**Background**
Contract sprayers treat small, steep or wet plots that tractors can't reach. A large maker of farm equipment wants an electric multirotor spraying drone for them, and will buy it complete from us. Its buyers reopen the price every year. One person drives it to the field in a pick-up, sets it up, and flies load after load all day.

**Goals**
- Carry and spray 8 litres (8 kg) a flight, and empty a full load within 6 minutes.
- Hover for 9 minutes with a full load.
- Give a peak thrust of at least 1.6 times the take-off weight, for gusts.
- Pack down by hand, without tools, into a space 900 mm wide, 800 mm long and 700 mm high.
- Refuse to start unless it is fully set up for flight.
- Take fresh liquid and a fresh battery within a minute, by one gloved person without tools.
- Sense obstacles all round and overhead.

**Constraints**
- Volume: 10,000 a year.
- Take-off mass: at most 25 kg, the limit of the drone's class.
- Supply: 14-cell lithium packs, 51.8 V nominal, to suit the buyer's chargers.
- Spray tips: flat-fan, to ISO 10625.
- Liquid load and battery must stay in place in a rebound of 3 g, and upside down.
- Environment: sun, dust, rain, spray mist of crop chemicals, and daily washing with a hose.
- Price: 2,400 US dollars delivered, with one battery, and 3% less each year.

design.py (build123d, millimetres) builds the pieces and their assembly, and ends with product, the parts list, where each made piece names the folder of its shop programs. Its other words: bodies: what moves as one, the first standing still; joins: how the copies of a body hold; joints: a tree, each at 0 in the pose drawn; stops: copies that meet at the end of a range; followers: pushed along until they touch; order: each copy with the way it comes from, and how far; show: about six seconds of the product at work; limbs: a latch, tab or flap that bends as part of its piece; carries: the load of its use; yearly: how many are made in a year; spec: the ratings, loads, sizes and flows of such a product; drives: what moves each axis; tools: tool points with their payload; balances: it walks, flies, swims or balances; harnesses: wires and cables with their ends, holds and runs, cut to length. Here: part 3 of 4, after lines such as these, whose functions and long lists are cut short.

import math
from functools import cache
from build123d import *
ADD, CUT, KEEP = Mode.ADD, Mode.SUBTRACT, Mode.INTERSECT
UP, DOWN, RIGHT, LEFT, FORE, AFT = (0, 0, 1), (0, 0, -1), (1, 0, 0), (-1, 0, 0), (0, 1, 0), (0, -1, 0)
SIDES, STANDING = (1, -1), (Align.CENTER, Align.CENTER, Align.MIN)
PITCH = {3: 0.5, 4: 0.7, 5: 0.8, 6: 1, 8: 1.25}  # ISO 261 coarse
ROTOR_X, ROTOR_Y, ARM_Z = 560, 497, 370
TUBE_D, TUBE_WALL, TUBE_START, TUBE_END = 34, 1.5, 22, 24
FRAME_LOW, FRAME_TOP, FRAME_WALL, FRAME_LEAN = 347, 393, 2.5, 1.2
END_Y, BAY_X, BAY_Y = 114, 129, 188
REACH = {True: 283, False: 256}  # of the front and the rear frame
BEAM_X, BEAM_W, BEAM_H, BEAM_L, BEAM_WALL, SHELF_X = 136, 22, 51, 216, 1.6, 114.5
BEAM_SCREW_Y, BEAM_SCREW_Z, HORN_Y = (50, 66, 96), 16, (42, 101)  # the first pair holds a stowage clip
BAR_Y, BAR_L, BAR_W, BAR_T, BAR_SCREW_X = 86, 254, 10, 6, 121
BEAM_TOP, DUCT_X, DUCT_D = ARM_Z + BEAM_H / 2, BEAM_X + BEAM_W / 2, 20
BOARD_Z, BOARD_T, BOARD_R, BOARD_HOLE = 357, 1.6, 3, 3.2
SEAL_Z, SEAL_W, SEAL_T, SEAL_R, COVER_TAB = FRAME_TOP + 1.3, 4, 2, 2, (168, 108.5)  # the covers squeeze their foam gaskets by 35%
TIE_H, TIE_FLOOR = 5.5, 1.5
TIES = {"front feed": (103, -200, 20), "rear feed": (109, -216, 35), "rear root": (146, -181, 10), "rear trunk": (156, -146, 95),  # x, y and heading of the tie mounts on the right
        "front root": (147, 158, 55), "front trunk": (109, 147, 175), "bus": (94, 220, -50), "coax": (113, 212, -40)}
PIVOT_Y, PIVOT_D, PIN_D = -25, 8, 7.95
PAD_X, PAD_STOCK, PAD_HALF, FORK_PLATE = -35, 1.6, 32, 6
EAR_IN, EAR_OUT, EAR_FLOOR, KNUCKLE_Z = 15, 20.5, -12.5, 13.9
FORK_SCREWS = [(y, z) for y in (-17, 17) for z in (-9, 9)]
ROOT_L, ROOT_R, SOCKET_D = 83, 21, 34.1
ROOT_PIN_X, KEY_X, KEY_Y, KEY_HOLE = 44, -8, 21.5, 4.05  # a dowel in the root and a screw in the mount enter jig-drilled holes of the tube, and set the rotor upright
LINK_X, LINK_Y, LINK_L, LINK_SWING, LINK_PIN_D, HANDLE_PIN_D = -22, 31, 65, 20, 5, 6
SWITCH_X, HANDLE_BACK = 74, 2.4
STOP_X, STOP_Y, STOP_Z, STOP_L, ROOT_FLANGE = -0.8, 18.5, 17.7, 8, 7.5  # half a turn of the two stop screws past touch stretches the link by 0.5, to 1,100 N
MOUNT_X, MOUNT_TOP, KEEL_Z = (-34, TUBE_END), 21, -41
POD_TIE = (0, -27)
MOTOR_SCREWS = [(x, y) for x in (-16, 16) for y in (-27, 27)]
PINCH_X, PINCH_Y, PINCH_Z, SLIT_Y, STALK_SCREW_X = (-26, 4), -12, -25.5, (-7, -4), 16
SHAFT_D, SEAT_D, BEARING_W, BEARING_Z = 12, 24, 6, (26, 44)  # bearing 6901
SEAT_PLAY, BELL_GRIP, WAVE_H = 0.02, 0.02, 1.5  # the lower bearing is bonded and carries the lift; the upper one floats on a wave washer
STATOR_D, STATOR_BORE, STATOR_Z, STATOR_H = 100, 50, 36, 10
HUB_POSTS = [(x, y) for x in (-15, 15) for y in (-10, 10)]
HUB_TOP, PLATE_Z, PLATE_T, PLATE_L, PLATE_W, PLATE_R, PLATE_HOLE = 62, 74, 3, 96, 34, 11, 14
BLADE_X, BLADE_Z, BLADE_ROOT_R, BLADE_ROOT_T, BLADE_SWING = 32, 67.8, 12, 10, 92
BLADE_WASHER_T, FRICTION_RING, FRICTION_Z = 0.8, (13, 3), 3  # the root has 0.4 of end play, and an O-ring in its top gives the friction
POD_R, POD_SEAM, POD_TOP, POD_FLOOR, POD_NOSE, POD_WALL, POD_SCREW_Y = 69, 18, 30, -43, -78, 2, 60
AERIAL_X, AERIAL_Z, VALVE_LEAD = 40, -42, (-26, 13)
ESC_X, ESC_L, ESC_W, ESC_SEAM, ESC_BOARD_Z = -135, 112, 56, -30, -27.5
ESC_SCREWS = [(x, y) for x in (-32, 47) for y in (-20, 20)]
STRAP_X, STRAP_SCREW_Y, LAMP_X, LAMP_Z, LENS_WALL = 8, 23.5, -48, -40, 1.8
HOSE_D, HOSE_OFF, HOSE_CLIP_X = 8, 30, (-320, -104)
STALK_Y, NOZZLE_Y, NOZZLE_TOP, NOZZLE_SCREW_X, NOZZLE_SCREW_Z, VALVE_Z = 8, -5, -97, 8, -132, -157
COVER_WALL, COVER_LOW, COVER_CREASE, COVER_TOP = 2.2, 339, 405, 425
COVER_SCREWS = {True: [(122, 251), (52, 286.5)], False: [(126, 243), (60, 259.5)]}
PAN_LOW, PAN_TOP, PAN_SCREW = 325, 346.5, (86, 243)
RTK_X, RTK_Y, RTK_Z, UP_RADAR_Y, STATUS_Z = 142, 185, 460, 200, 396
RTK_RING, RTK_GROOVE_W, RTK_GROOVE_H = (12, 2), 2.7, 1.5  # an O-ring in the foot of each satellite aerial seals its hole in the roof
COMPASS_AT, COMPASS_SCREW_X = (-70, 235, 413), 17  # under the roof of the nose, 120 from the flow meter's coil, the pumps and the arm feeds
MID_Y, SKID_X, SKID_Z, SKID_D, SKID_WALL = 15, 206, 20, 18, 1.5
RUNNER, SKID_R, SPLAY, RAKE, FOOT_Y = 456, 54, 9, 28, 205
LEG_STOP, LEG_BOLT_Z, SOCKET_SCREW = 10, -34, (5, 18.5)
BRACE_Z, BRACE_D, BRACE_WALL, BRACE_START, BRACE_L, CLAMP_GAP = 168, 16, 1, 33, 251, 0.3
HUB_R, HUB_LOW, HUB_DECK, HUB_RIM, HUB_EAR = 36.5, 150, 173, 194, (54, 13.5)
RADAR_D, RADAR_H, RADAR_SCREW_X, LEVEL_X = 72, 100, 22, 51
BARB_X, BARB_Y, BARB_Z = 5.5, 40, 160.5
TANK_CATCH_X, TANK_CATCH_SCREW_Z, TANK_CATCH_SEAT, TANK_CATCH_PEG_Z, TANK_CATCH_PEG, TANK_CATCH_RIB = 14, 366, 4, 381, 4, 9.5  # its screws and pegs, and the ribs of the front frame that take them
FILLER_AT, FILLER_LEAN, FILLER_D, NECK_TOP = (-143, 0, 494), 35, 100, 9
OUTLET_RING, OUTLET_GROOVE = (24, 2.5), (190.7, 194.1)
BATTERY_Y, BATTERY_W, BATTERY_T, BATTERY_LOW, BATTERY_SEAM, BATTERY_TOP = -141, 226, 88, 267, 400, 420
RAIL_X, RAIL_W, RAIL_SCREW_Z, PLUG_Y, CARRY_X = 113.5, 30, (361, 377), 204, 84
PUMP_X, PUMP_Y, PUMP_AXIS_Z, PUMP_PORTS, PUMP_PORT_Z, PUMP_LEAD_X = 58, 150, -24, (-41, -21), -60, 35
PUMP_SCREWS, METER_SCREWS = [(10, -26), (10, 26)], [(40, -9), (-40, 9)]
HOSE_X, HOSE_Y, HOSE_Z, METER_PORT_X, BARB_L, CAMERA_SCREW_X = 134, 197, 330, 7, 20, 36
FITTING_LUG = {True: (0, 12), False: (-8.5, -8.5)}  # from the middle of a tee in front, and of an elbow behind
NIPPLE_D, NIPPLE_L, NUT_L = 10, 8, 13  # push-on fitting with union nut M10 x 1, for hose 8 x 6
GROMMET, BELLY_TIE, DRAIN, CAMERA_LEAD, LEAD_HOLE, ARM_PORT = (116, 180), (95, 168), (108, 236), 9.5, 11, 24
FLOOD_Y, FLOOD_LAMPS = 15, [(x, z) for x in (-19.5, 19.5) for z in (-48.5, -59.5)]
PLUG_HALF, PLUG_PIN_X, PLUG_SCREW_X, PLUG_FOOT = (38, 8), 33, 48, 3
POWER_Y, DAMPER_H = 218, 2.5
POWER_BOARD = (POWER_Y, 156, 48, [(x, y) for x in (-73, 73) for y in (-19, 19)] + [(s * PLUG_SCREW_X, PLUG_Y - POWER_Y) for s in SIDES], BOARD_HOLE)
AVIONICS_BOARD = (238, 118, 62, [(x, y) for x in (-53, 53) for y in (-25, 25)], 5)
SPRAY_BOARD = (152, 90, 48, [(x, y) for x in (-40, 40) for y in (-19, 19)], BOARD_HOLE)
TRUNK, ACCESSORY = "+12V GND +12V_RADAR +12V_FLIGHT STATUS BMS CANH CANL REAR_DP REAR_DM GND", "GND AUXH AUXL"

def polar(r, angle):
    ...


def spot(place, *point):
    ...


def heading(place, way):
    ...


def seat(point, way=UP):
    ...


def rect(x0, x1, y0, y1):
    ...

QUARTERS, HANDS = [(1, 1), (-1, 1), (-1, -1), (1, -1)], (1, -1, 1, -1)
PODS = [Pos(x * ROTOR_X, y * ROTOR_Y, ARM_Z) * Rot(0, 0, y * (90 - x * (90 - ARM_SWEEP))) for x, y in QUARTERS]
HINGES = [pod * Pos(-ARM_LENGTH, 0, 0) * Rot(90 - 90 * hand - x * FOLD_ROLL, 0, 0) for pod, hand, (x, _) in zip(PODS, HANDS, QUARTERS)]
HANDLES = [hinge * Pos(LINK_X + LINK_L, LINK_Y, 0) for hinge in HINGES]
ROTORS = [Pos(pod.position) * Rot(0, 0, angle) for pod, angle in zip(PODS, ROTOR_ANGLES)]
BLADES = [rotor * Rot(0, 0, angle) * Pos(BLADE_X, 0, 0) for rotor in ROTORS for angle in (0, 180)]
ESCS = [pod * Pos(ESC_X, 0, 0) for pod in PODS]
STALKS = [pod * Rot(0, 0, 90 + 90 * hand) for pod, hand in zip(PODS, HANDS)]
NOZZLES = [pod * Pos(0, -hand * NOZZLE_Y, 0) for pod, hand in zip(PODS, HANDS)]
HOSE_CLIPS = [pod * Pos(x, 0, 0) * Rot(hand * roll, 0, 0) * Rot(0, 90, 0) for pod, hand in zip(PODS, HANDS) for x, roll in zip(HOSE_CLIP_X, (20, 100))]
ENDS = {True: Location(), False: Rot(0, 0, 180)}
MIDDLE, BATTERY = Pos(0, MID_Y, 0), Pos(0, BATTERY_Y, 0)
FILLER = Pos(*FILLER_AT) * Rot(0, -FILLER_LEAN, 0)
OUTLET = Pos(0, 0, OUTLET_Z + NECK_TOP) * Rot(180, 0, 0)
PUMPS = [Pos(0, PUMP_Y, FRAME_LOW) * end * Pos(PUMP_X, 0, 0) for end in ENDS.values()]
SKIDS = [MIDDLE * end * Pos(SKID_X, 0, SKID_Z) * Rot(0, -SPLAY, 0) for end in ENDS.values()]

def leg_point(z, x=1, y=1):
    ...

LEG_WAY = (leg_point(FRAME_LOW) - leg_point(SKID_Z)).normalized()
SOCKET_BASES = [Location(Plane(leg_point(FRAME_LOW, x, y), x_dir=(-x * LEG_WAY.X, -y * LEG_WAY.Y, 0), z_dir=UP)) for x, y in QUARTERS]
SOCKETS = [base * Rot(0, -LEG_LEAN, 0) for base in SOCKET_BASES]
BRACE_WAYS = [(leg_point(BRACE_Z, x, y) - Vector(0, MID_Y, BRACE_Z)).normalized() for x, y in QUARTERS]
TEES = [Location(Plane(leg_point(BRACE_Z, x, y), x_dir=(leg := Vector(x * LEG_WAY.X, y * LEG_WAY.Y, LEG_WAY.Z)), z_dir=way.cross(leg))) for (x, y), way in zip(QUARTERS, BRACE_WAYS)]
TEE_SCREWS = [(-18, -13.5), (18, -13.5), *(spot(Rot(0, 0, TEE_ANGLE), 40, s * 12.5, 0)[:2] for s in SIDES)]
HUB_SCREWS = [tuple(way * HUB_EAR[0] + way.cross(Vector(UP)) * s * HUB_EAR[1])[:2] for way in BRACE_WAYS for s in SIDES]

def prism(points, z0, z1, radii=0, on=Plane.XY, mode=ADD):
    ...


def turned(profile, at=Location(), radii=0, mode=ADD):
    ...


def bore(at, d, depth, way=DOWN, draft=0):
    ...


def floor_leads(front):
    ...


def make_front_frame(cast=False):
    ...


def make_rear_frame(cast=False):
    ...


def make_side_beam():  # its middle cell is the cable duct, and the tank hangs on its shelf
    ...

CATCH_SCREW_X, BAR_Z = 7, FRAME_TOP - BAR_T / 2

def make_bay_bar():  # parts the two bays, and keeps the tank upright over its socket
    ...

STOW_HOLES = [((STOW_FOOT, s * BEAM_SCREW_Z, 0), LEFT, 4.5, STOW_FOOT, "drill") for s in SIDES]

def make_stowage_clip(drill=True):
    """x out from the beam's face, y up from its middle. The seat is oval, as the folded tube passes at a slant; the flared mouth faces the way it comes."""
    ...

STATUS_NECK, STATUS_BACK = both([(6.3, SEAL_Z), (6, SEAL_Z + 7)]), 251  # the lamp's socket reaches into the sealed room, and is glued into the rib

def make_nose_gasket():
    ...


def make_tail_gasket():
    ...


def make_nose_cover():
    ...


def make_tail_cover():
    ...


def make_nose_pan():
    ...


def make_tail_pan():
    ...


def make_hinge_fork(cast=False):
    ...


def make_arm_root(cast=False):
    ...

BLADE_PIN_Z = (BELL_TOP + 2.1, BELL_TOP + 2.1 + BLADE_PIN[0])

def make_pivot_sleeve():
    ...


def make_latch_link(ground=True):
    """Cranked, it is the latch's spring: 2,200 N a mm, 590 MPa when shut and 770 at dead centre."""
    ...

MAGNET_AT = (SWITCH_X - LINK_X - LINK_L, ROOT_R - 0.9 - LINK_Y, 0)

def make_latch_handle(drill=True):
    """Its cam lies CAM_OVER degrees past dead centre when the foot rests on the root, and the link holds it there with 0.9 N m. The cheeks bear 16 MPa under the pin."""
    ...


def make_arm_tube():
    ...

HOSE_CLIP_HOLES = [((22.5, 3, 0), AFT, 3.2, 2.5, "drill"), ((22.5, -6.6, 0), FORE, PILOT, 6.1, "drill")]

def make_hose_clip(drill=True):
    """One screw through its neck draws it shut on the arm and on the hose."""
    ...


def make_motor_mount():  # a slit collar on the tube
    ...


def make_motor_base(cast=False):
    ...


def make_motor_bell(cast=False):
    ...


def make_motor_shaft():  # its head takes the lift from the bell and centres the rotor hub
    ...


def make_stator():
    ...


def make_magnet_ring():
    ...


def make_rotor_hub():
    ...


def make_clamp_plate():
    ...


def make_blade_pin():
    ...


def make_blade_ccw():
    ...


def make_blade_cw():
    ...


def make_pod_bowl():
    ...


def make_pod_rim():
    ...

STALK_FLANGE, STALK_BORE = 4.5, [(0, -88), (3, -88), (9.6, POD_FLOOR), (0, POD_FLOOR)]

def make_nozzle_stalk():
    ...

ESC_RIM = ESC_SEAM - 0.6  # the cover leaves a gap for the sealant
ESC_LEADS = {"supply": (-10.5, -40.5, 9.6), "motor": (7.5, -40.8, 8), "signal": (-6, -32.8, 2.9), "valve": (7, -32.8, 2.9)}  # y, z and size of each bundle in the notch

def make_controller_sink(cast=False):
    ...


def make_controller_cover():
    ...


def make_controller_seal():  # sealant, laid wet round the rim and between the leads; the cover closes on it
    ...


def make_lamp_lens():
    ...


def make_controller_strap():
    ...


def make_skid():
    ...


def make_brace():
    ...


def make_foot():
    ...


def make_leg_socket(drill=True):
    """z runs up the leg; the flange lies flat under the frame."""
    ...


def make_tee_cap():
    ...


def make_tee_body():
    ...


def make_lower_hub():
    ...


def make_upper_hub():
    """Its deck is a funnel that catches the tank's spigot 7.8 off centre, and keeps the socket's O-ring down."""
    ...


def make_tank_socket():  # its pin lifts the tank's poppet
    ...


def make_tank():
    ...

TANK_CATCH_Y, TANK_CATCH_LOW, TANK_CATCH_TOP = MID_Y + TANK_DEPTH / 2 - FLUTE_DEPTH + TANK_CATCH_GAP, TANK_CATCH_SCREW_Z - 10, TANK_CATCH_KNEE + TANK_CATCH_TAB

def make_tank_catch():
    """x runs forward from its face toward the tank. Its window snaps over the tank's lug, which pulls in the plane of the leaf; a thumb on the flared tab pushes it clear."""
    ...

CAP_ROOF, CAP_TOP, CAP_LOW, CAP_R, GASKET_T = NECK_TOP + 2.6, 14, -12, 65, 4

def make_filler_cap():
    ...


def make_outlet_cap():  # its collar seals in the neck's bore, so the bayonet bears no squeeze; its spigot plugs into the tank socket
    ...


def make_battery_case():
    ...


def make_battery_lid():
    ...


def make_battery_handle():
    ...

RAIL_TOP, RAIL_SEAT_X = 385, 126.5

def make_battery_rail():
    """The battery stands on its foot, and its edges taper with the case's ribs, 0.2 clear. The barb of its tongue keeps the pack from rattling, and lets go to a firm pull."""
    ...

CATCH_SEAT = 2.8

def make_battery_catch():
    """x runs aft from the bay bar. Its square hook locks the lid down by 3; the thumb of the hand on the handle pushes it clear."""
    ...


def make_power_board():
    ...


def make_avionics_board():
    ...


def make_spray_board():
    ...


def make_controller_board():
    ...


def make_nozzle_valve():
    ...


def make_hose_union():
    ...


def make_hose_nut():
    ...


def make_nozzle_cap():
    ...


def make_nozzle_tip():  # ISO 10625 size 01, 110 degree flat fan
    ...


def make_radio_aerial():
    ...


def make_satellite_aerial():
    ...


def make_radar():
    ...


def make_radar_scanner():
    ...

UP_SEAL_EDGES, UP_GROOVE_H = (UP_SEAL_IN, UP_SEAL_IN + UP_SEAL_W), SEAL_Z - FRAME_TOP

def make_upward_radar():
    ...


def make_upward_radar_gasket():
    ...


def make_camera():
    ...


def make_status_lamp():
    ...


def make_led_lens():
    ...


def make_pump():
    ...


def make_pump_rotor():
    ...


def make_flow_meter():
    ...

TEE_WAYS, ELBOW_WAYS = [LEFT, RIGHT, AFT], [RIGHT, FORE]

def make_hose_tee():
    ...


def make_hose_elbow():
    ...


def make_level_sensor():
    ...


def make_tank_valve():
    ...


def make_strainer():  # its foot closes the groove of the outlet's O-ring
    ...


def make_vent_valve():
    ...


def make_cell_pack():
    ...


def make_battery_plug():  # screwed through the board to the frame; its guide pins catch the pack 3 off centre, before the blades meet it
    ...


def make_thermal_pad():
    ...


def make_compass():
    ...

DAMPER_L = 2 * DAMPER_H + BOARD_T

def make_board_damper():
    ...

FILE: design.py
def make_damper_sleeve():
    with BuildPart() as part:
        turned([(1.55, 0), (1.9, 0), (1.9, DAMPER_L), (3.5, DAMPER_L), (3.5, DAMPER_L + 0.5), (1.55, DAMPER_L + 0.5)])
    return part.part


def make_wave_washer():  # 2.5 high when free
    with BuildPart() as part:
        with BuildSketch(Plane.XZ):
            with BuildLine():
                low, high = ([(x, lift + (WAVE_H - 0.25) * (x == 0)) for x in (-10.8, 0, 10.8)] for lift in (0, 0.25))
                for wave in (low, high):
                    Spline(wave, tangents=(RIGHT, RIGHT))
                for k, x in ((0, -13), (2, 13)):
                    Polyline(low[k], (x, 0), (x, 0.25), high[k])
            make_face()
        extrude(amount=13, both=True)
        turned(rect(9.5, 11.75, -1, 3), mode=KEEP)
    return part.part


def make_tie_mount():
    with BuildPart() as part:
        prism(rect(-6, 6, -4.5, 4.5), 0, TIE_H, 2)
        prism(rect(-2.5, 2.5, 3.2, TIE_H - 1), -5, 5, on=Plane.XZ, mode=CUT)
        bore((0, 0, TIE_H), 6.2, TIE_H - TIE_FLOOR)
        bore((0, 0, TIE_FLOOR), 3.4, TIE_FLOOR)
    return part.part


def make_grommet():
    with BuildPart() as part:
        turned([(5, -1.5), (8.5, -1.5), (8.5, 0), (7, 0), (7, FRAME_WALL), (8.5, FRAME_WALL), (7.5, FRAME_WALL + 1.5), (5, FRAME_WALL + 1.5), (2.9, 1.7), (2.9, 0.8)])
    return part.part


def make_lead_grommet():  # its hole squeezes it by 14%
    r = LEAD_HOLE / 2
    with BuildPart() as part:
        turned([(2, 0), (r - 0.2, 0), (r + 0.5, 0.8), (r + 0.6, 4), (3.5, 4), (2, FRAME_WALL)])
    return part.part


def make_port_grommet():  # z runs inward from the fork
    r = ARM_PORT / 2
    with BuildPart() as part:
        turned([(6, 0), (r, 0), (r + 0.2, 7.8), (r + 2, 7.8), (r + 2, 9.3), (r - 0.5, 9.3), (r - 1.3, 8), (r - 1.3, 1.2), (6, 1.2)])
    return part.part


def make_tube_bush():
    r = TUBE_D / 2 - TUBE_WALL
    with BuildPart() as part:
        turned([(r - 1, -6), (r, -6), (r + 0.15, 0), (TUBE_D / 2 + 1, 0), (TUBE_D / 2 + 1, 2), (r - 1, 2)], radii=[0, 0, 0, 0, 1.5, 1.5])
    return part.part


def make_duct_bush():  # seals the beam's duct to the tray, and keeps the wires off both edges
    r, gap = DUCT_D / 2, END_Y - BEAM_L / 2
    with BuildPart() as part:
        prism(rect(-12.5, 12.5, -BEAM_W / 2, BEAM_W / 2), -gap - 0.3, 0.9, 2)
        turned([(0, 0), (r + 0.15, 0), (r + 0.05, 4.4), (r + 0.7, 4.4), (r - 0.2, 6), (0, 6)])
        bore((0, 0, 6), DUCT_D - 2, 14)
    return part.part


# Standard parts

def make_ring(inner, outer, height):
    with BuildPart() as part:
        turned(rect(inner / 2, outer / 2, 0, height))
    return part.part


def make_o_ring(inner, cord):
    with BuildPart() as part:
        Torus((inner + cord) / 2, cord / 2)
    return part.part


def make_nut(d, flats, height):
    with BuildPart() as part:
        with BuildSketch():
            RegularPolygon(flats / 2, 6, major_radius=False)
            Circle(d / 2, mode=CUT)
        extrude(amount=height)
    return part.part


def make_set_screw(d, length):
    with BuildPart() as part:
        turned([(0, -length), (0.35 * d, -length), (d / 2, 0.15 * d - length), (d / 2, 0), (0, 0)])
        with BuildSketch():
            RegularPolygon(d / 4, 6, major_radius=False)
        extrude(amount=-0.6 * d, mode=CUT)
    return part.part


@cache
def make_screw(name):
    standard, size = name.split()
    d, length = map(float, size.lstrip("M").split("x"))
    across, high, crown, key = {"ISO4762": (1.5 * d + 1, d, 0.1 * d, {3: 2.5}.get(d, d - 1)), "ISO7380": (min(1.9 * d, 10.5), 0.55 * d, 0.42 * d, {6: 4}.get(d, d / 2 + 0.5)), "TAPPING": (1.9 * d, 0.83 * d, 0.3 * d, 0.7 * d)}[standard]
    with BuildPart() as part:
        turned([(0, -length), (0.38 * d, -length), (d / 2, 0.12 * d - length), (d / 2, 0), (across / 2, 0), (across / 2, high), (0, high)], radii=[0, 0, 0, 0, 0, crown, 0])
        with BuildSketch(Plane.XY.offset(high)):
            RegularPolygon(key / 2, 6, major_radius=False)
        extrude(amount=-0.55 * high, mode=CUT)
    return part.part


# Where the copies stand

def on(places, *offsets):
    return [place * offset for place in places for offset in offsets]


def copies(shape, places):
    return [place * shape for place in places]


BOTH_ENDS = list(ENDS.values())
BEAMS = on(BOTH_ENDS, Pos(BEAM_X, 0, ARM_Z))
STOWAGE = [beam * Pos(BEAM_W, -side * s * BEAM_SCREW_Y[0], 0) * Rot(s * 90, 0, 0) for beam, side in zip(BEAMS, SIDES) for s in SIDES]
POWER_AT, AVIONICS_AT, SPRAY_AT = ENDS[False] * Pos(0, POWER_BOARD[0], BOARD_Z), Pos(0, AVIONICS_BOARD[0], BOARD_Z + DAMPER_H), Pos(0, SPRAY_BOARD[0], BOARD_Z)
CAMERAS = [end * Pos(0, REACH[front], FRAME_LOW) for front, end in ENDS.items()]
METER, RADAR, LEVEL = Pos(0, HOSE_Y, FRAME_LOW), MIDDLE * Pos(0, 0, HUB_LOW), MIDDLE * Pos(LEVEL_X, 0, BRACE_Z + 4)
RADIOS, SATELLITES = on(PODS[:2], Pos(AERIAL_X, 0, AERIAL_Z)), [Pos(s * RTK_X, RTK_Y, RTK_Z) for s in SIDES]
SWITCHES = on(HINGES, seat((SWITCH_X, ROOT_R - 1.5, 0), AFT))
TIE_MOUNTS = {(name, s): Pos(s * x, y, BOARD_Z) * Rot(0, 0, 90 + s * (angle - 90)) for name, (x, y, angle) in TIES.items() for s in SIDES}
TIE_MOUNTS["belly", 1] = Pos(*BELLY_TIE, BOARD_Z) * Rot(0, 0, 200)
FRAME_TIES = len(TIE_MOUNTS)

TIE_MOUNTS |= {("pod", k): pod * Pos(*POD_TIE, MOUNT_TOP - 4) * Rot(0, 180, 0) for k, pod in enumerate(PODS)}
DAMPERS = [AVIONICS_AT * Pos(x, y, -DAMPER_H) for x, y in AVIONICS_BOARD[3]]
CATCH = Pos(0, -BAR_Y - BAR_W / 2, 0) * Rot(0, 0, -90)
TANK_CATCH = Pos(0, TANK_CATCH_Y, 0) * Rot(0, 0, 90)
LEAD_GROMMETS = [end * Pos(x, y, FRAME_LOW) for front, end in ENDS.items() for x, y in floor_leads(front)]
HOSE_TEES, HOSE_ELBOWS = [Pos(s * HOSE_X, HOSE_Y, HOSE_Z) for s in SIDES], [Pos(s * HOSE_X, -HOSE_Y, HOSE_Z) * Rot(0, 0, 45 - 45 * s) for s in SIDES]
NIPPLES = {  # the copies of each unit, and the tips of its hose fittings
    "Pump": (PUMPS, [seat((x, 0, PUMP_PORT_Z), DOWN) for x in PUMP_PORTS]),
    "Flow meter": ([METER], [tip for s in SIDES for tip in (seat((s * METER_PORT_X, 0, PUMP_PORT_Z), DOWN), seat((s * 50, 0, HOSE_Z - FRAME_LOW), (s, 0, 0)))]),
    "Hose tee": (HOSE_TEES, [seat(Vector(way) * BARB_L, way) for way in TEE_WAYS]),
    "Hose elbow": (HOSE_ELBOWS, [seat(Vector(way) * BARB_L, way) for way in ELBOW_WAYS])}
HOSE_NUTS = [tip for places, tips in NIPPLES.values() for tip in on(places, *tips)]

SCREWS = {  # machine screws, and the stop screws too, have a thread-locking patch
    "Beam screw": ("ISO4762 M4x8", on(BEAMS, *(seat((BEAM_WALL, s * y, t * BEAM_SCREW_Z), RIGHT) for s in SIDES for y in BEAM_SCREW_Y[1:] for t in SIDES))),
    "Bar screw": ("ISO7380 M4x8", [Pos(s * BAR_SCREW_X, -BAR_Y, BEAM_TOP) for s in SIDES]),
    "Stowage screw": ("ISO7380 M4x35", on(STOWAGE, *(seat(at, RIGHT) for at, *_ in STOW_HOLES))),
    "Rail screw": ("ISO4762 M4x10", on(on([BATTERY], *BOTH_ENDS), *(seat((RAIL_SEAT_X, 0, z), LEFT) for z in RAIL_SCREW_Z))),
    "Catch screw": ("ISO7380 M3x10", [CATCH * seat((CATCH_SEAT, s * CATCH_SCREW_X, BAR_Z), RIGHT) for s in SIDES]),
    "Tank catch screw": ("ISO7380 M4x12", [TANK_CATCH * seat((TANK_CATCH_SEAT, s * TANK_CATCH_X, TANK_CATCH_SCREW_Z), LEFT) for s in SIDES]),
    "Tie screw": ("ISO7380 M3x5", on(TIE_MOUNTS.values(), Pos(0, 0, TIE_FLOOR))),
    "Board screw": ("ISO7380 M3x8", [at * Pos(x, y, BOARD_T) for at, board in ((POWER_AT, POWER_BOARD), (SPRAY_AT, SPRAY_BOARD)) for x, y in board[3][:4]]),
    "Plug screw": ("ISO4762 M3x12", [Pos(s * PLUG_SCREW_X, -PLUG_Y, BOARD_Z + BOARD_T + PLUG_FOOT) for s in SIDES]),
    "Damper screw": ("ISO7380 M3x14", on(DAMPERS, Pos(0, 0, DAMPER_L + 0.5))),
    "Fitting screw": ("ISO7380 M4x10", on(HOSE_TEES, seat((*FITTING_LUG[True], FRAME_LOW - HOSE_Z - 3), DOWN)) + on(HOSE_ELBOWS, seat((*FITTING_LUG[False], FRAME_LOW - HOSE_Z - 3), DOWN))),
    "Compass screw": ("TAPPING 2.9x9.5", [Pos(*COMPASS_AT) * seat((s * COMPASS_SCREW_X, 0, -2), DOWN) for s in SIDES]),
    "Tab screw": ("ISO7380 M3x8", on(BOTH_ENDS, *(Pos(s * COVER_TAB[0], COVER_TAB[1], SEAL_Z + 1.5) for s in SIDES))),
    "Pump screw": ("ISO4762 M4x12", on(PUMPS, *(seat((x, y, -4), DOWN) for x, y in PUMP_SCREWS))),
    "Meter screw": ("ISO4762 M3x10", on([METER], *(seat((x, y, -3), DOWN) for x, y in METER_SCREWS))),
    "Camera screw": ("ISO4762 M3x10", on(CAMERAS, *(seat((s * CAMERA_SCREW_X, -6, -3), DOWN) for s in SIDES))),
    "Pan screw": ("ISO4762 M3x10", on(BOTH_ENDS, *(seat((s * PAN_SCREW[0], PAN_SCREW[1], FRAME_LOW - COVER_WALL), DOWN) for s in SIDES))),
    "Cover screw": ("TAPPING 2.9x13", [end * seat((s * x, y, FRAME_TOP - 3), DOWN) for front, end in ENDS.items() for x, y in COVER_SCREWS[front] for s in SIDES]),
    "Upward radar screw": ("ISO7380 M3x8", [seat((s * 18, UP_RADAR_Y, COVER_TOP - COVER_WALL), DOWN) for s in SIDES]),
    "Socket screw": ("ISO7380 M5x12", on(SOCKET_BASES, *(seat((SOCKET_SCREW[0], s * SOCKET_SCREW[1], -4), DOWN) for s in SIDES))),
    "Leg bolt": ("ISO7380 M4x35", [socket * seat((0, hand * 13.2, LEG_BOLT_Z), (0, hand, 0)) for socket, hand in zip(SOCKETS, HANDS)]),
    "Tee screw": ("TAPPING 2.9x13", on(TEES, *(Pos(x, y, 6) for x, y in TEE_SCREWS))),
    "Hub screw": ("TAPPING 2.9x13", on([MIDDLE], *(Pos(x, y, BRACE_Z + 6) for x, y in HUB_SCREWS))),
    "Radar screw": ("ISO4762 M4x16", [MIDDLE * Pos(s * RADAR_SCREW_X, 0, BARB_Z) for s in SIDES]),
    "Level screw": ("ISO4762 M3x10", [LEVEL * seat((0, s * 5, CLAMP_GAP - 4), DOWN) for s in SIDES]),
    "Handle screw": ("TAPPING 4.2x13", [BATTERY * Pos(s * CARRY_X, 0, BATTERY_TOP + 3) for s in SIDES]),
    "Fork screw": ("ISO7380 M5x14", on(HINGES, *(seat((PAD_X + FORK_PLATE, y, z), RIGHT) for y, z in FORK_SCREWS))),
    "Pivot screw": ("ISO7380 M6x12", on(HINGES, seat((0, PIVOT_Y, -EAR_OUT), DOWN))),
    "Clip screw": ("TAPPING 2.9x9.5", on(HOSE_CLIPS, seat(HOSE_CLIP_HOLES[0][0], FORE))),
    "Pinch screw": ("ISO4762 M4x16", on(PODS, *(seat((x, PINCH_Y, PINCH_Z), AFT) for x in PINCH_X))),
    "Key screw": ("ISO7380 M4x6", on(PODS, seat((KEY_X, KEY_Y, 0), FORE))),
    "Motor screw": ("ISO4762 M4x10", on(PODS, *(seat((x, y, MOUNT_TOP - 4), DOWN) for x, y in MOTOR_SCREWS))),
    "Strap screw": ("ISO4762 M3x12", on(ESCS, *(Pos(STRAP_X, s * STRAP_SCREW_Y, -3) for s in SIDES))),
    "Controller screw": ("ISO4762 M3x12", on(ESCS, *(seat((x, y, ESC_RIM - POD_WALL), DOWN) for x, y in ESC_SCREWS))),
    "Stalk screw": ("ISO7380 M4x12", on(PODS, *(seat((s * STALK_SCREW_X, 0, POD_FLOOR - STALK_FLANGE + 0.05), DOWN) for s in SIDES))),
    "Rim screw": ("TAPPING 2.9x9.5", on(PODS, *(seat((0, s * POD_SCREW_Y, POD_SEAM - POD_WALL), DOWN) for s in SIDES))),
    "Nozzle screw": ("TAPPING 2.9x25", on(STALKS, *(seat((s * NOZZLE_SCREW_X, NOZZLE_Y - 9, NOZZLE_SCREW_Z), AFT) for s in SIDES))),
    "Shaft screw": ("ISO7380 M5x10", on(ROTORS, seat((0, 0, BEARING_Z[0] - 1.2), DOWN))),
    "Rotor screw": ("ISO7380 M4x25", on(ROTORS, *(Pos(x, y, PLATE_Z + PLATE_T) for x, y in HUB_POSTS))),
    "Blade screw": ("ISO7380 M5x8", on(BLADES, Pos(0, 0, BLADE_PIN_Z[1] + 1.2))),
}


def screws(name):
    size, places = SCREWS[name]
    return copies(make_screw(size), places)


if __name__ == "__main__":
    assembly = Compound(children=[
        ENDS[True] * make_front_frame(),  # Front frame-1
        ENDS[False] * make_rear_frame(),  # Rear frame-1
        *copies(make_side_beam(), BEAMS),  # Side beam
        Pos(0, -BAR_Y, BAR_Z) * make_bay_bar(),  # Bay bar-1
        CATCH * make_battery_catch(),  # Battery catch-1
        TANK_CATCH * make_tank_catch(),  # Tank catch-1
        *copies(make_stowage_clip(), STOWAGE),  # Stowage clip
        *copies(make_battery_rail(), on([BATTERY], *BOTH_ENDS)),  # Battery rail
        ENDS[True] * make_nose_cover(),  # Nose cover-1
        ENDS[False] * make_tail_cover(),  # Tail cover-1
        ENDS[True] * Pos(0, 0, FRAME_TOP) * make_nose_gasket(),  # Nose gasket-1
        ENDS[False] * Pos(0, 0, FRAME_TOP) * make_tail_gasket(),  # Tail gasket-1
        ENDS[True] * make_nose_pan(),  # Nose pan-1
        ENDS[False] * make_tail_pan(),  # Tail pan-1
        POWER_AT * make_power_board(),  # Power board-1
        AVIONICS_AT * make_avionics_board(),  # Avionics board-1
        *copies(make_board_damper(), DAMPERS),  # Board damper
        *copies(make_damper_sleeve(), DAMPERS),  # Damper sleeve
        Pos(*COMPASS_AT) * make_compass(),  # Compass-1
        SPRAY_AT * make_spray_board(),  # Spray board-1
        Pos(0, -PLUG_Y, 0) * make_battery_plug(),  # Battery plug-1
        *copies(make_camera(), CAMERAS),  # Camera
        *copies(make_led_lens(), on(CAMERAS, *(seat((x, FLOOD_Y, z), FORE) for x, z in FLOOD_LAMPS))),  # Flood lens
        ENDS[False] * make_status_lamp(),  # Status lamp-1
        *copies(make_led_lens(), [seat((x, -268, STATUS_Z), AFT) for x in (-10, 0, 10)]),  # Status lens
        Pos(0, UP_RADAR_Y, COVER_TOP) * make_upward_radar(),  # Upward radar-1
        Pos(0, UP_RADAR_Y, COVER_TOP + UP_GROOVE_H - SEAL_T) * make_upward_radar_gasket(),  # Upward radar gasket-1
        *copies(make_satellite_aerial(), SATELLITES),  # Satellite aerial
        *copies(make_o_ring(*RTK_RING), on(SATELLITES, Pos(0, 0, RTK_GROOVE_H / 2))),  # Satellite seal
        *copies(make_nut(8, 13, 4), on(SATELLITES, Pos(0, 0, -COVER_WALL - 4))),  # Satellite nut
        Pos(*GROMMET, FRAME_LOW) * make_grommet(),  # Grommet-1
        *copies(make_lead_grommet(), LEAD_GROMMETS),  # Lead grommet
        *copies(make_port_grommet(), on(HINGES, seat((PAD_X, 0, 0), LEFT))),  # Port grommet
        *copies(make_duct_bush(), on(BOTH_ENDS, *(Location(Plane((s * DUCT_X, END_Y, ARM_Z), x_dir=UP, z_dir=FORE)) for s in SIDES))),  # Duct bush
        *copies(make_tie_mount(), TIE_MOUNTS.values()),  # Tie mount
        *copies(make_pump(), PUMPS),  # Pump
        *copies(make_pump_rotor(), PUMPS),  # Pump rotor
        METER * make_flow_meter(),  # Flow meter-1
        *copies(make_hose_tee(), HOSE_TEES),  # Hose tee
        *copies(make_hose_elbow(), HOSE_ELBOWS),  # Hose elbow
        *copies(make_hose_nut(), HOSE_NUTS),  # Hose nut
        *copies(make_skid(), SKIDS),  # Skid
        *copies(make_foot(), on(SKIDS, *(seat((0, s * FOOT_Y, 0), FORE) for s in SIDES))),  # Foot
        *copies(make_leg_socket(), SOCKETS),  # Leg socket
        *copies(make_nut(4, 7, 5), [socket * seat((0, -hand * 13.1, LEG_BOLT_Z), (0, -hand, 0)) for socket, hand in zip(SOCKETS, HANDS)]),  # Leg nut
        *copies(make_brace(), [MIDDLE * seat(way * BRACE_START + Vector(0, 0, BRACE_Z), way) for way in BRACE_WAYS]),  # Brace
        *copies(make_tee_cap(), TEES),  # Tee cap
        *copies(make_tee_body(), TEES),  # Tee body
        MIDDLE * make_lower_hub(),  # Lower hub-1
        MIDDLE * make_upper_hub(),  # Upper hub-1
        MIDDLE * make_tank_socket(),  # Tank socket-1
        MIDDLE * Pos(0, 0, HUB_DECK - 1.7) * make_o_ring(19.5, 2),  # Socket seal-1
        RADAR * make_radar(),  # Radar-1
        RADAR * make_radar_scanner(),  # Radar scanner-1
        LEVEL * make_level_sensor(),  # Level sensor-1
        MIDDLE * make_tank(),  # Tank-1
        MIDDLE * FILLER * make_filler_cap(),  # Filler cap-1
        MIDDLE * FILLER * Pos(0, 0, CAP_ROOF - GASKET_T) * make_ring(88.2, FILLER_D, GASKET_T),  # Cap gasket-1
        MIDDLE * FILLER * make_vent_valve(),  # Vent valve-1
        MIDDLE * OUTLET * make_outlet_cap(),  # Outlet cap-1
        MIDDLE * make_tank_valve(),  # Tank valve-1
        MIDDLE * Pos(0, 0, sum(OUTLET_GROOVE) / 2) * make_o_ring(*OUTLET_RING),  # Outlet seal-1
        MIDDLE * Pos(0, 0, OUTLET_GROOVE[1]) * make_strainer(),  # Strainer-1
        BATTERY * make_battery_case(),  # Battery case-1
        BATTERY * make_battery_lid(),  # Battery lid-1
        BATTERY * Pos(0, 0, BATTERY_TOP) * make_battery_handle(),  # Battery handle-1
        BATTERY * make_cell_pack(),  # Cell pack-1
        *copies(make_hinge_fork(), HINGES),  # Hinge fork
        *copies(make_pivot_sleeve(), on(HINGES, Pos(0, PIVOT_Y, EAR_OUT))),  # Pivot sleeve
        *copies(make_ring(8.2, 16, 1), on(HINGES, *(seat((0, PIVOT_Y, s * KNUCKLE_Z), (0, 0, s)) for s in SIDES))),  # Pivot spacer
        *copies(make_arm_root(), HINGES),  # Arm root
        *copies(make_set_screw(5, STOP_L), on(HINGES, *(seat((STOP_X + STOP_L, STOP_Y, s * STOP_Z), RIGHT) for s in SIDES))),  # Stop screw
        *copies(make_arm_tube(), HINGES),  # Arm tube
        *copies(make_ring(0, 4, 6), on(HINGES, seat((ROOT_PIN_X, 0, ROOT_R), DOWN))),  # Root pin
        *copies(make_tube_bush(), on(PODS, seat((TUBE_END, 0, 0), RIGHT))),  # Tube bush
        *copies(make_latch_link(), on(HINGES, Pos(LINK_X, LINK_Y, 0))),  # Latch link
        *copies(make_ring(0, LINK_PIN_D, 16), on(HINGES, Pos(LINK_X, LINK_Y, -8))),  # Link pin
        *copies(make_latch_handle(), HANDLES),  # Latch handle
        *copies(make_ring(0, HANDLE_PIN_D, 18), on(HANDLES, Pos(0, 0, -9))),  # Handle pin
        *copies(make_ring(0, 6, 3), on(HANDLES, seat(MAGNET_AT, FORE))),  # Latch magnet
        *copies(make_ring(0, 6, 9), SWITCHES),  # Latch sensor
        *copies(make_hose_clip(), HOSE_CLIPS),  # Hose clip
        *copies(make_motor_mount(), PODS),  # Motor mount
        *copies(make_motor_base(), PODS),  # Motor base
        *copies(make_stator(), PODS),  # Stator
        *copies(make_ring(16.4, SEAT_D, BEARING_W), on(PODS, *(Pos(0, 0, z) for z in BEARING_Z))),  # Bearing outer ring
        *copies(make_ring(SHAFT_D, 15.8, BEARING_W), on(PODS, *(Pos(0, 0, z) for z in BEARING_Z))),  # Bearing inner ring
        *copies(make_ring(SHAFT_D + 0.1, 15, BEARING_Z[1] - BEARING_Z[0] - BEARING_W), on(PODS, Pos(0, 0, BEARING_Z[0] + BEARING_W))),  # Bearing spacer
        *copies(make_wave_washer(), on(PODS, Pos(0, 0, BEARING_Z[1] - WAVE_H))),  # Wave washer
        *copies(make_motor_shaft(), ROTORS),  # Motor shaft
        *copies(make_ring(5.3, 15, 1.2), on(ROTORS, Pos(0, 0, BEARING_Z[0] - 1.2))),  # Shaft washer
        *copies(make_motor_bell(), ROTORS),  # Motor bell
        *copies(make_magnet_ring(), ROTORS),  # Magnet ring
        *copies(make_rotor_hub(), ROTORS),  # Rotor hub
        *copies(make_clamp_plate(), on(ROTORS, Pos(0, 0, PLATE_Z))),  # Clamp plate
        *copies(make_blade_pin(), on(BLADES, seat((0, 0, BLADE_PIN_Z[0]), DOWN))),  # Blade pin
        *copies(make_ring(8.2, 22, BLADE_WASHER_T), on(BLADES, Pos(0, 0, HUB_TOP), Pos(0, 0, PLATE_Z - BLADE_WASHER_T))),  # Blade washer
        *copies(make_o_ring(*FRICTION_RING), on(BLADES, Pos(0, 0, (BLADE_Z + FRICTION_Z + PLATE_Z - BLADE_WASHER_T) / 2))),  # Friction ring
        *copies(make_ring(5.3, 15, 1.2), on(BLADES, Pos(0, 0, BLADE_PIN_Z[1]))),  # Pin washer
        *copies(make_blade_ccw(), on(BLADES[0:2] + BLADES[4:6], Pos(0, 0, BLADE_Z))),  # Propeller blade CCW
        *copies(make_blade_cw(), on(BLADES[2:4] + BLADES[6:8], Pos(0, 0, BLADE_Z))),  # Propeller blade CW
        *copies(make_pod_bowl(), PODS),  # Pod bowl
        *copies(make_pod_rim(), PODS),  # Pod rim
        *copies(make_controller_sink(), ESCS),  # Controller sink
        *copies(make_thermal_pad(), ESCS),  # Thermal pad
        *copies(make_controller_board(), on(ESCS, Pos(0, 0, ESC_BOARD_Z) * Rot(180, 0, 0))),  # Controller board
        *copies(make_controller_seal(), ESCS),  # Controller seal
        *copies(make_controller_cover(), ESCS),  # Controller cover
        *copies(make_lamp_lens(), ESCS),  # Lamp lens
        *copies(make_controller_strap(), on(ESCS, Pos(STRAP_X, 0, 0))),  # Controller strap
        *copies(make_nozzle_stalk(), STALKS),  # Nozzle stalk
        *copies(make_nozzle_valve(), NOZZLES),  # Nozzle valve
        *copies(make_hose_union(), NOZZLES),  # Hose union
        *copies(make_nozzle_cap(), NOZZLES),  # Nozzle cap
        *copies(make_nozzle_tip(), NOZZLES),  # Nozzle tip
        *copies(make_radio_aerial(), RADIOS),  # Radio aerial
        *copies(make_nut(6, 10, 3.2), on(RADIOS, Pos(0, 0, POD_WALL))),  # Aerial nut
        *screws("Beam screw"),  # Beam screw
        *screws("Bar screw"),  # Bar screw
        *screws("Stowage screw"),  # Stowage screw
        *screws("Rail screw"),  # Rail screw
        *screws("Catch screw"),  # Catch screw
        *screws("Tank catch screw"),  # Tank catch screw
        *screws("Tie screw"),  # Tie screw
        *screws("Plug screw"),  # Plug screw
        *screws("Damper screw"),  # Damper screw
        *screws("Fitting screw"),  # Fitting screw
        *screws("Compass screw"),  # Compass screw
        *screws("Tab screw"),  # Tab screw
        *screws("Key screw"),  # Key screw
        *screws("Board screw"),  # Board screw
        *screws("Pump screw"),  # Pump screw
        *screws("Meter screw"),  # Meter screw
        *screws("Camera screw"),  # Camera screw
        *screws("Pan screw"),  # Pan screw
        *screws("Cover screw"),  # Cover screw
        *screws("Upward radar screw"),  # Upward radar screw
        *screws("Socket screw"),  # Socket screw
        *screws("Leg bolt"),  # Leg bolt
        *screws("Tee screw"),  # Tee screw
        *screws("Hub screw"),  # Hub screw
        *screws("Radar screw"),  # Radar screw
        *screws("Level screw"),  # Level screw
        *screws("Handle screw"),  # Handle screw
        *screws("Fork screw"),  # Fork screw
        *screws("Pivot screw"),  # Pivot screw
        *screws("Clip screw"),  # Clip screw
        *screws("Pinch screw"),  # Pinch screw
        *screws("Motor screw"),  # Motor screw
        *screws("Strap screw"),  # Strap screw
        *screws("Controller screw"),  # Controller screw
        *screws("Stalk screw"),  # Stalk screw
        *screws("Rim screw"),  # Rim screw
        *screws("Nozzle screw"),  # Nozzle screw
        *screws("Shaft screw"),  # Shaft screw
        *screws("Rotor screw"),  # Rotor screw
        *screws("Blade screw"),  # Blade screw
    ])


# 51.8 V, 58 A in hover: from the battery, whose button and BMS switch it, through its blade plug to the power board.
#   By XT60 and AWG12 to each speed controller (15 A, 35 A for seconds), and from there by three AWG14 leads (23 A, 41 A for seconds) to its motor, which needs no encoder or brake.
#   By a 3 A fuse, XT30 and AWG20 to the spray board, and by a 1.5 A fuse to each pump with its own driver.
# 12 V: four 1 A converters on the power board, each with its own fuse and current limit, so that no wet accessory shares the flight controller's.
#   Flight (0.45 A): flight controller, receivers, control radio and video link; a diode from the nose rail backs it up. Radar (1 A): the scanning radar.
#   Nose (0.8 A): front camera, upward radar, compass, and spray board with flow meter and level sensor, each on a resettable fuse. Tail (0.5 A): rear camera and status lamp.
#   Each speed controller makes its own, 0.8 A, for its valve and lamp.
# 3.3 V: made on each board that has a processor. One CAN bus at 500 kbit/s commands the speed controllers; a second joins the spray board, radars and compass.
# An open latch sensor bars arming; valves shut without power, and each pump then returns its flow through its own relief valve.


def socket(board, ref, **more):
    return {"board": board if board[-1].isdigit() else board + " board-1", "ref": ref, **more}


def lead(copy, at, out, place=Location(), by="lead", **more):
    return {"on": copy, "by": by, "at": spot(place, *at), "out": heading(place, out), **more}


def tie(copy, at, along, place=Location()):
    return {"tie": copy, "at": spot(place, *at), "along": heading(place, along)}


def mounted(name, side, across):
    """A bundle so many across, tied on a mount."""
    return tie(f"Tie mount-{list(TIE_MOUNTS).index((name, side)) + 1}", (0, 0, TIE_H + across / 2), RIGHT, TIE_MOUNTS[name, side])


def wires(a, b, nets, size, amps=0.1):
    colours = {"GND": "black", "+12V": "red", "VBAT": "red", "VPUMP": "red", "CANH": "yellow", "CANL": "green", "AUXH": "yellow", "AUXL": "green"}
    return [[net, f"{a}.{pin}", f"{b}.{pin}", f"{size} {colours.get(net.split('_')[0], ('blue', 'orange', 'grey', 'white')[pin % 4])}", amps if pin < 3 or len(net) == 1 or net[0] == "+" else 0.05] for pin, net in enumerate(nets.split(), 1)]


def loom(name, after, a, b, via, nets, size="AWG26", amps=0.1, holds=None, **run):
    return {"name": name, "after": after, "ends": {"a": a, "b": b}, "holds": holds or {}, "runs": [{"via": ["a", *via, "b"], "cover": "sleeve", **run}], "wires": wires("a", "b", nets, size, amps)}


def line(name, after, a, b, via, kind, d, holds=None):
    return {"name": name, "after": after, "ends": {"a": a, "b": b}, "holds": holds or {}, "runs": [["a", *via, "b"]], "cables": [{"kind": kind, "d": d, "from": "a", "to": "b"}]}


def trunk(via, holds):
    """The loom between tail and nose: six wires, a twisted pair for the motors' bus, and a screened pair for the rear camera."""
    nets = TRUNK.split()
    pair = lambda kind, d, pin, *colours: {"kind": kind, "d": d, "from": "a", "to": "b", "cores": [[nets[n - 1], str(n), str(n), colour, 0.05] for n, colour in enumerate(colours, pin)]}
    pairs = [pair("2x0.14 twisted pair", 2.2, 7, "yellow", "green"), pair("3x0.08 screened cable, a twisted pair and its drain wire", 2.6, 9, "green", "white", "black")]
    return loom("Trunk", WIRED, socket("Power", "J6"), socket("Avionics", "J1"), via, " ".join(nets[:6]), "AWG22", 2.2, holds) | {"cables": pairs}


def hose(name, a, b, via, after="Hub screw-1", holds=None):
    return line(name, after, lead(*a, by="fitting"), lead(*b, by="fitting"), via, "orange PU hose 8x6", HOSE_D, holds)

def arm_harnesses(k):
    n, (x, y), hand, pod, hinge, esc = k + 1, QUARTERS[k], HANDS[k], PODS[k], HINGES[k], f"Controller board-{k + 1}"
    here = lambda *points: [(x * a, b, c) for a, b, c in points]
    in_pod = lambda *points: [spot(pod, *point) for point in points]
    notch = {name: (ESC_X + ESC_L / 2 - 2, a, b) for name, (a, b, _) in ESC_LEADS.items()}
    ends = {"supply": socket("Power", f"J{n + 1}"), "bus": socket("Avionics", f"J{n + 1}") if y > 0 else socket("Power", f"J{n + 5}"), "pads": socket(esc, "J1"), "signal": socket(esc, "J3", after=esc),
            "latch": lead(f"Latch sensor-{n}", (0, 0, 9), UP, SWITCHES[k])}
    holds = {"pod": mounted("pod", k, 10)}
    if y > 0:
        holds |= {"tray": mounted("front feed", x, 9.5), "root": mounted("front root", x, 10), "nose": mounted("bus", x, 2)}
        inboard = [["supply", 90, *here((66, -221, 402), (82, -208, 380)), "tray"],
                   ["tray", 395, *here((133, -175, 362), (145, -156, 364), (DUCT_X, -END_Y, 367), (DUCT_X, 0, 365), (DUCT_X, END_Y, 367)), "root"],
                   {"via": ["bus", 55, "nose", 100, *here((120, 172, 372), (135, 153, 370)), "root"], "cover": "twisted"}]
    else:
        holds |= {"tray": mounted("rear feed", x, 9.5), "root": mounted("rear root", x, 10)}
        inboard = [["supply", 82, *here((78, -218, 398)), "tray", 53, "root"], {"via": ["bus", 65, *here((75, -233, 380)), "tray"], "cover": "twisted"}]
    down_the_tube = [spot(hinge, PAD_X, 0, 0), spot(hinge, 0, -5, 0), *in_pod((-340, 0, -9), (-250, 0, 9), (-160, 0, -9), (-70, 0, 8), (20, 5, 0), (52, -14, 1), (28, -36, 4))]
    runs = [*inboard, {"via": ["root", 670, *down_the_tube, "pod"], "cover": "braid"}, {"via": ["latch", 470, *in_pod((-360, -8, 5), (20, -10, 7), (35, -18, 7), (20, -27, 6)), "pod"], "cover": "twisted"},
            ["pod", 141, *in_pod((-45, -20, -14), (-68, -11, -38), notch["supply"], (-92, -11, -43)), "pads"], ["pod", 108, *in_pod((-42, -18, -10), (-62, -6, -29), notch["signal"]), "signal"]]
    cores = wires("supply", "pads", "GND VBAT", "AWG12 silicone", 15) + wires("bus", "signal", "GND CANH CANL", "AWG26")
    cores += [["LATCH", "latch.1", "signal.4", "AWG28 white"], ["GND", "latch.2", "signal.5", "AWG28 black"]]
    clips = {name: {"by": f"Hose clip-{2 * k + j + 1}", "at": spot(HOSE_CLIPS[2 * k + j], HOSE_OFF, 0, 0), "along": heading(pod, RIGHT)} for j, name in enumerate(("inner", "outer"))}
    stator = lead(f"Stator-{n}", (*polar(44, 160), STATOR_Z - 3.5), DOWN, pod, row=heading(pod, (*polar(1, 70), 0)), pitch=4)
    harnesses = [
        {"name": f"Arm {n}", "after": f"Pivot screw-{n}", "ends": ends, "holds": holds, "runs": runs, "wires": cores},
        {"name": f"Motor {n}", "after": f"Pivot screw-{n}", "ends": {"a": stator, "b": socket(esc, "J2")}, "runs": [["a", 130, *in_pod((-44, 23, 0), (-55, 16, -26), (-70, 8, -40), notch["motor"], (-92, 7, -43)), "b"]],
         "wires": wires("a", "b", "U V W", "AWG14 silicone", 23)},
        loom(f"Valve {n}", f"Nozzle screw-{2 * n}", lead(f"Nozzle valve-{n}", (-17, 0, VALVE_Z + 14), UP, NOZZLES[k]), socket(esc, "J4"),
             [57, "stalk", 130 + 2 * hand, *in_pod((-14, 0, -70), (*VALVE_LEAD, -52), (*VALVE_LEAD, POD_FLOOR), (-32, 15, -32), (-42, 10, -31), notch["valve"])], "+12V VALVE", amps=0.25,
             holds={"stalk": tie(f"Nozzle stalk-{n}", (-9.8, -6 * hand, -88), UP, pod)}),
        hose(f"Arm hose {n}", (f"Hose {'tee' if y > 0 else 'elbow'}-{1 if x > 0 else 2}", (x * (HOSE_X + BARB_L), y * HOSE_Y, HOSE_Z), (x, 0, 0)), (f"Nozzle valve-{n}", (0, 0, NOZZLE_TOP), UP, NOZZLES[k]),
             [224 + 4 * y, (x * 215, y * 203, 326), "inner", 225, *in_pod((-210, hand * 25, -15)), "outer", 175, *in_pod((-76, hand * 42, -8), (-48, hand * 48, -38), (-14, hand * 24, -60))], f"Nozzle screw-{2 * n}", clips)]
    if y > 0:
        via = [90, "nose", 660, *here((125, 185, 384), (152, 172, 380)), spot(hinge, PAD_X, 0, 5 * hand), *in_pod((-300, 11, 0), (20, 11, -5))]
        harnesses.append(line(f"Radio coax {n}", f"Stalk screw-{2 * n}", socket("Avionics", f"J{n + 9}", exit=AFT), lead(f"Radio aerial-{n}", (0, 0, 7), UP, RADIOS[k]), via, "coax", 1.4,
                              {"nose": mounted("coax", x, 1.5)}))
    return harnesses


def side_harnesses(n, s):
    pump, ports = f"Pump-{n}", [((port, 0, PUMP_PORT_Z), DOWN, PUMPS[n - 1]) for port in PUMP_PORTS]
    return [
        hose(f"Suction hose {n}", ("Tank socket-1", (s * BARB_X, BARB_Y, BARB_Z), FORE, MIDDLE), (pump, *ports[0]), [200, (s * 13, 132, 180)], "Tee screw-16"),
        hose(f"Pressure hose {n}", (pump, *ports[1]), ("Flow meter-1", (s * METER_PORT_X, 0, PUMP_PORT_Z), DOWN, METER), [128, (s * 22, 174, 239)], "Meter screw-1"),
        hose(f"Meter hose {n}", ("Flow meter-1", (s * 50, HOSE_Y, HOSE_Z), (s, 0, 0)), (f"Hose tee-{n}", (s * (HOSE_X - BARB_L), HOSE_Y, HOSE_Z), (-s, 0, 0)), [64.5], "Tee screw-16"),
        hose(f"Side hose {n}", (f"Hose tee-{n}", (s * HOSE_X, HOSE_Y - BARB_L, HOSE_Z), AFT), (f"Hose elbow-{n}", (s * HOSE_X, BARB_L - HOSE_Y, HOSE_Z), FORE), [356], "Tee screw-16"),
        loom(f"Pump lead {n}", WIRED, lead(pump, (PUMP_LEAD_X, 0, 0), UP, PUMPS[n - 1]), socket("Spray", f"J{n + 2}"), [90, (s * 66, 156, 384)], f"VPUMP{n} GND PWM{n} TACH{n}", "AWG24", 0.6),
        line(f"RTK coax {n}", WIRED, socket("Avionics", f"J{n + 7}", exit=AFT), lead(f"Satellite aerial-{n}", (0, 0, -9), DOWN, SATELLITES[n - 1], "SMA"), [185, (s * 105, 246, 375), (s * 135, 205, 395)], "coax", 1.4)]


WIRED = "Board screw-8"
BESIDE_BRACE = [tuple(Vector(0, MID_Y, BRACE_Z) + BRACE_WAYS[0] * along + Vector(UP).cross(BRACE_WAYS[0]) * (BRACE_D / 2 + 2.5)) for along in (105, 205)]
HARNESSES = [
    *(harness for k in range(4) for harness in arm_harnesses(k)), *side_harnesses(1, 1), *side_harnesses(2, -1),
    trunk([135, (95, -205, 388), (135, -178, 384), "rear", 335, (DUCT_X, -END_Y, 375), (DUCT_X, 0, 376), (DUCT_X, END_Y, 375), (138, 150, 380), "front", 128, (70, 185, 392), (42, 208, 396)],
          {"rear": mounted("rear trunk", 1, 6), "front": mounted("front trunk", 1, 6)}),
    loom("Pump supply", WIRED, socket("Power", "J7"), socket("Spray", "J1"),
         [124, (-95, -205, 392), (-135, -178, 384), "rear", 330, (-DUCT_X, -END_Y, 375), (-153, -60, 375), (-153, 60, 374), (-152, END_Y, 373), (-145, 146, 376), "front", 88, (-60, 143, 396)], "GND VPUMP", "AWG20 silicone", 1.2,
         {"rear": mounted("rear trunk", -1, 4.5), "front": mounted("front trunk", -1, 4.5)}, dressed=True),
    loom("Spray link", WIRED, socket("Avionics", "J7"), socket("Spray", "J2"), [60], "+12V_SPRAY>+12V " + ACCESSORY, amps=0.2),
    loom("Meter lead", WIRED, lead("Flow meter-1", (0, 0, 0), UP, METER), socket("Spray", "J5", keyed="blue housing"), [70, (8, 186, 380)], "+12V GND FLOW1 FLOW2"),
    loom("Front camera lead", WIRED, lead("Camera-1", (0, -CAMERA_LEAD, 0), UP, CAMERAS[0]), socket("Avionics", "J4"), [65, (6, 269, 383)], "+12V_FRONT GND FRONT_DP FRONT_DM", amps=0.4, cover="twisted"),
    loom("Rear camera lead", WIRED, lead("Camera-2", (0, -CAMERA_LEAD, 0), UP, CAMERAS[1]), socket("Power", "J10"), [85, (20, -245, 384)], "+12V_TAIL GND REAR_DP REAR_DM", amps=0.4, cover="twisted"),
    loom("Status lead", WIRED, lead("Status lamp-1", (0, -STATUS_BACK, SEAL_Z + 3.5), FORE, by="JST GH 2", row=RIGHT), socket("Power", "J11"), [100, (-14, -234, 398), (12, -230, 386)], "+12V_TAIL STATUS"),
    loom("Upward radar lead", WIRED, lead("Upward radar-1", (0, UP_RADAR_Y, COVER_TOP), DOWN, by="JST GH 4", row=RIGHT), socket("Avionics", "J6"), [125, (-10, 235, 400)], "+12V_UP " + ACCESSORY, amps=0.2),
    loom("Compass lead", WIRED, lead("Compass-1", (0, 0, -2), DOWN, Pos(*COMPASS_AT), "JST GH 4", row=RIGHT), socket("Avionics", "J12"), [125, (-72, 250, 388), (-40, 262, 398)], "+12V_COMPASS " + ACCESSORY),
    {"name": "Belly", "after": WIRED,
     "ends": {"radar": lead("Radar-1", (0, RADAR_D / 2 + 1.5, -7), FORE, RADAR), "level": lead("Level sensor-1", (0, 9, 14), FORE, LEVEL), "bus": socket("Avionics", "J5", fitted_in_place=True), "input": socket("Spray", "J6")},
     "holds": {"hub": tie("Brace-1", BESIDE_BRACE[0], tuple(BRACE_WAYS[0])), "brace": tie("Brace-1", BESIDE_BRACE[1], tuple(BRACE_WAYS[0])),
               "leg": tie("Skid-1", tuple(leg_point(270) - (SKID_D / 2 + 2.7, 0, 0)), tuple(LEG_WAY)), "tray": mounted("belly", 1, 4.5)},
     "runs": [{"via": ["radar", 90, "hub"], "cover": "sleeve"}, {"via": ["level", 95, (40, 72, 186), "hub"], "cover": "sleeve"},
              {"via": ["hub", 101, "brace", 140, (146, 217, 205), "leg", 135, (*GROMMET, 338), (*GROMMET, 354), "tray"], "cover": "braid"}, ["tray", 75, (66, 148, 374), "input"], ["tray", 120, (68, 174, 370), (30, 200, 380), "bus"]],
     "wires": wires("radar", "bus", "+12V_RADAR " + ACCESSORY, "AWG24", 1) + wires("level", "input", "+12V GND LEVEL", "AWG26")},
]


# The product

ARMS = range(4)
BLACK, GREY, PAINT, ANODISED = "#1d1e20 plastic", "#9da3a7 plastic", "#202124 paint", "#2b2c30 anodised aluminium"
MADE = [
    ("aluminium A380", PAINT, "Front frame, Rear frame, Hinge fork, Arm root, Motor base, Motor bell, Rotor hub"),
    ("aluminium A380", "#55565a paint", "Controller sink"),
    ("aluminium 6063-T6", ANODISED, "Side beam"),
    ("aluminium 6061-T6", ANODISED, "Motor mount, Skid, Brace, Clamp plate, Bay bar"),
    ("stainless steel 304", "stainless steel", "Pivot sleeve, Blade pin"),
    ("stainless steel 420", "stainless steel", "Latch link"),
    ("alloy steel 42CrMo4", "nickel", "Motor shaft"),
    ("PA6-GF30", "#2c2d33 plastic", "Propeller blade CCW, Propeller blade CW"),
    ("PA6-GF30", BLACK, "Latch handle, Leg socket, Tee cap, Tee body, Lower hub, Upper hub, Pod bowl, Pod rim, Controller strap, Nozzle stalk, Battery rail"),
    ("PA6", BLACK, "Hose clip, Battery handle"),
    ("acetal (POM)", BLACK, "Stowage clip, Battery catch, Tank catch"),
    ("ASA", GREY, "Nose cover, Tail cover"),
    ("ASA", BLACK, "Nose pan, Tail pan"),
    ("PC V0", BLACK, "Controller cover"),
    ("PC V0", "#303335 plastic", "Battery case"),
    ("PC V0", GREY, "Battery lid"),
    ("PC", "#35e08a plastic", "Lamp lens"),
    ("HDPE", "#efe6df plastic", "Tank"),
    ("PP", "#3a3a3e plastic", "Filler cap, Outlet cap, Tank socket"),
    ("rubber EPDM", "black rubber", "Foot, Duct bush"),
    ("foam", "black rubber", "Nose gasket, Tail gasket, Upward radar gasket"),  # closed-cell, with an adhesive back
    ("FR4", "green plastic", "Power board, Avionics board, Spray board, Controller board"),
]


def unit(name, grams, finish=BLACK, material="PBT-GF30", **more):  # material is that of the housing or the main part alone
    return {"bought": name, "grams": grams, "finish": finish, "material": material, **more}


def thread(male, d, start, end, pitch=None):
    return {"male": male, "d": d, "pitch": pitch or PITCH[d], "from": start, "to": end}


MOTOR = "frameless brushless outrunner motor 10010, 84 rpm/V, 52 V 2500 W peak"
PUMP = "diaphragm pump with brushless motor 52 V 30 W and driver, 1.5 l/min, built-in 5 bar relief valve, FKM, fittings for hose 8 x 6"
SCANNER = "rotating 24 GHz radar 12 V 12 W with scan motor, 360 degrees, 30 m, IP67"
NOZZLE = "spray nozzle with solenoid valve 12 V 3 W, normally closed, quarter-turn cap and 11001 tip"
CAMERA = "sealed 720p camera module with four LED floodlamps, 12 V 5 W"
STATUS = "potted status lamp, three LEDs, 12 V 1 W"
PIECES = {name: {"folder": name.lower().replace(" ", "_"), "material": material, "finish": finish} for material, finish, names in MADE for name in names.split(", ")}
PIECES |= {name: {"bought": size, "finish": "stainless steel"} for name, (size, _) in SCREWS.items()}
PIECES |= {name: {"bought": size, "finish": "stainless steel"} for name, size in {
    "Leg nut": "ISO10511 M4", "Satellite nut": "ISO4035 M8", "Aerial nut": "ISO4035 M6", "Link pin": "ISO2338 5x16", "Root pin": "ISO2338 4x6", "Stop screw": "ISO4026 M5x8", "Latch magnet": "MAGNET 6x3",
    "Bearing outer ring": "BEARING 6901", "Bearing inner ring": "BEARING 6901"}.items()}
PIECES |= {
    "Stator": unit(MOTOR, 290, "copper", "electrical steel M270-35A"),
    "Magnet ring": unit(MOTOR, 105, "#3b3d42 paint", "mild steel S235"),
    "Pump": unit(PUMP, 210),
    "Pump rotor": unit(PUMP, 70, "steel", "steel C45"),
    "Radar": unit(SCANNER, 260, "#343735 plastic", threads=[thread(False, 4, (s * RADAR_SCREW_X, 0, 0), (s * RADAR_SCREW_X, 0, -8)) for s in SIDES]),
    "Radar scanner": unit(SCANNER, 90, "green plastic"),
    "Nozzle valve": unit(NOZZLE, 62),
    "Hose union": unit(NOZZLE, 8, "stainless steel", "stainless steel 304"),
    "Nozzle cap": unit(NOZZLE, 9, "#e8561c plastic", "acetal (POM)"),
    "Nozzle tip": unit(NOZZLE, 2, "#e8561c plastic", "acetal (POM)"),
    "Status lamp": unit(STATUS, 7, material="PC"),
    "Status lens": unit(STATUS, 0.2, "white plastic", "PC"),
    "Flow meter": unit("two-channel electromagnetic flow meter 12 V 1 W, fittings for hose 8 x 6", 130),
    "Level sensor": unit("capacitive level sensor 12 V, IP67", 16, threads=[thread(False, 3, (0, s * 5, 0), (0, s * 5, 8)) for s in SIDES]),
    "Camera": unit(CAMERA, 60),
    "Flood lens": unit(CAMERA, 0.2, "#d8c04a plastic", "PC"),
    "Upward radar": unit("upward 24 GHz radar module 12 V 2 W, IP67", 40, threads=[thread(False, 3, (s * 18, 0, 0), (s * 18, 0, 8)) for s in SIDES]),
    "Satellite aerial": unit("active RTK helix antenna 3.3 V, M8 stud", 25, "#d9dadb plastic", "ASA", threads=[thread(True, 8, (0, 0, 0), (0, 0, -9))]),
    "Radio aerial": unit("2.4 GHz dipole antenna, M6 stud", 8, threads=[thread(True, 6, (0, 0, 0), (0, 0, 7))]),
    "Cell pack": unit("lithium polymer battery 14S 51.8 V 9.5 Ah with potted BMS, protection, thermistor, power switch and blade socket", 3420, "#44474b plastic"),
    "Battery plug": unit("sealed blade battery connector with flange, feet and guide pins, 7 ways, 80 V 150 A", 75),
    "Latch sensor": unit("potted reed sensor 6 x 9, normally open", 1),
    "Arm tube": unit("carbon fibre tube 34 x 31, ground, cut to length and drilled", 112, "#2a2a2d plastic", "carbon fibre epoxy"),
    "Hose tee": unit("push-on tee for hose 8 x 6, with mounting lug", 7, material="acetal (POM)"),
    "Hose elbow": unit("push-on elbow for hose 8 x 6, with mounting lug", 6, material="acetal (POM)"),
    "Hose nut": unit("knurled union nut M10 x 1 for hose 8 x 6", 1, material="acetal (POM)", threads=[thread(False, NIPPLE_D, (0, 0, -NUT_L), (0, 0, 1 - NIPPLE_L), 1)]),
    "Compass": unit("potted CAN compass module 12 V 0.3 W", 8),
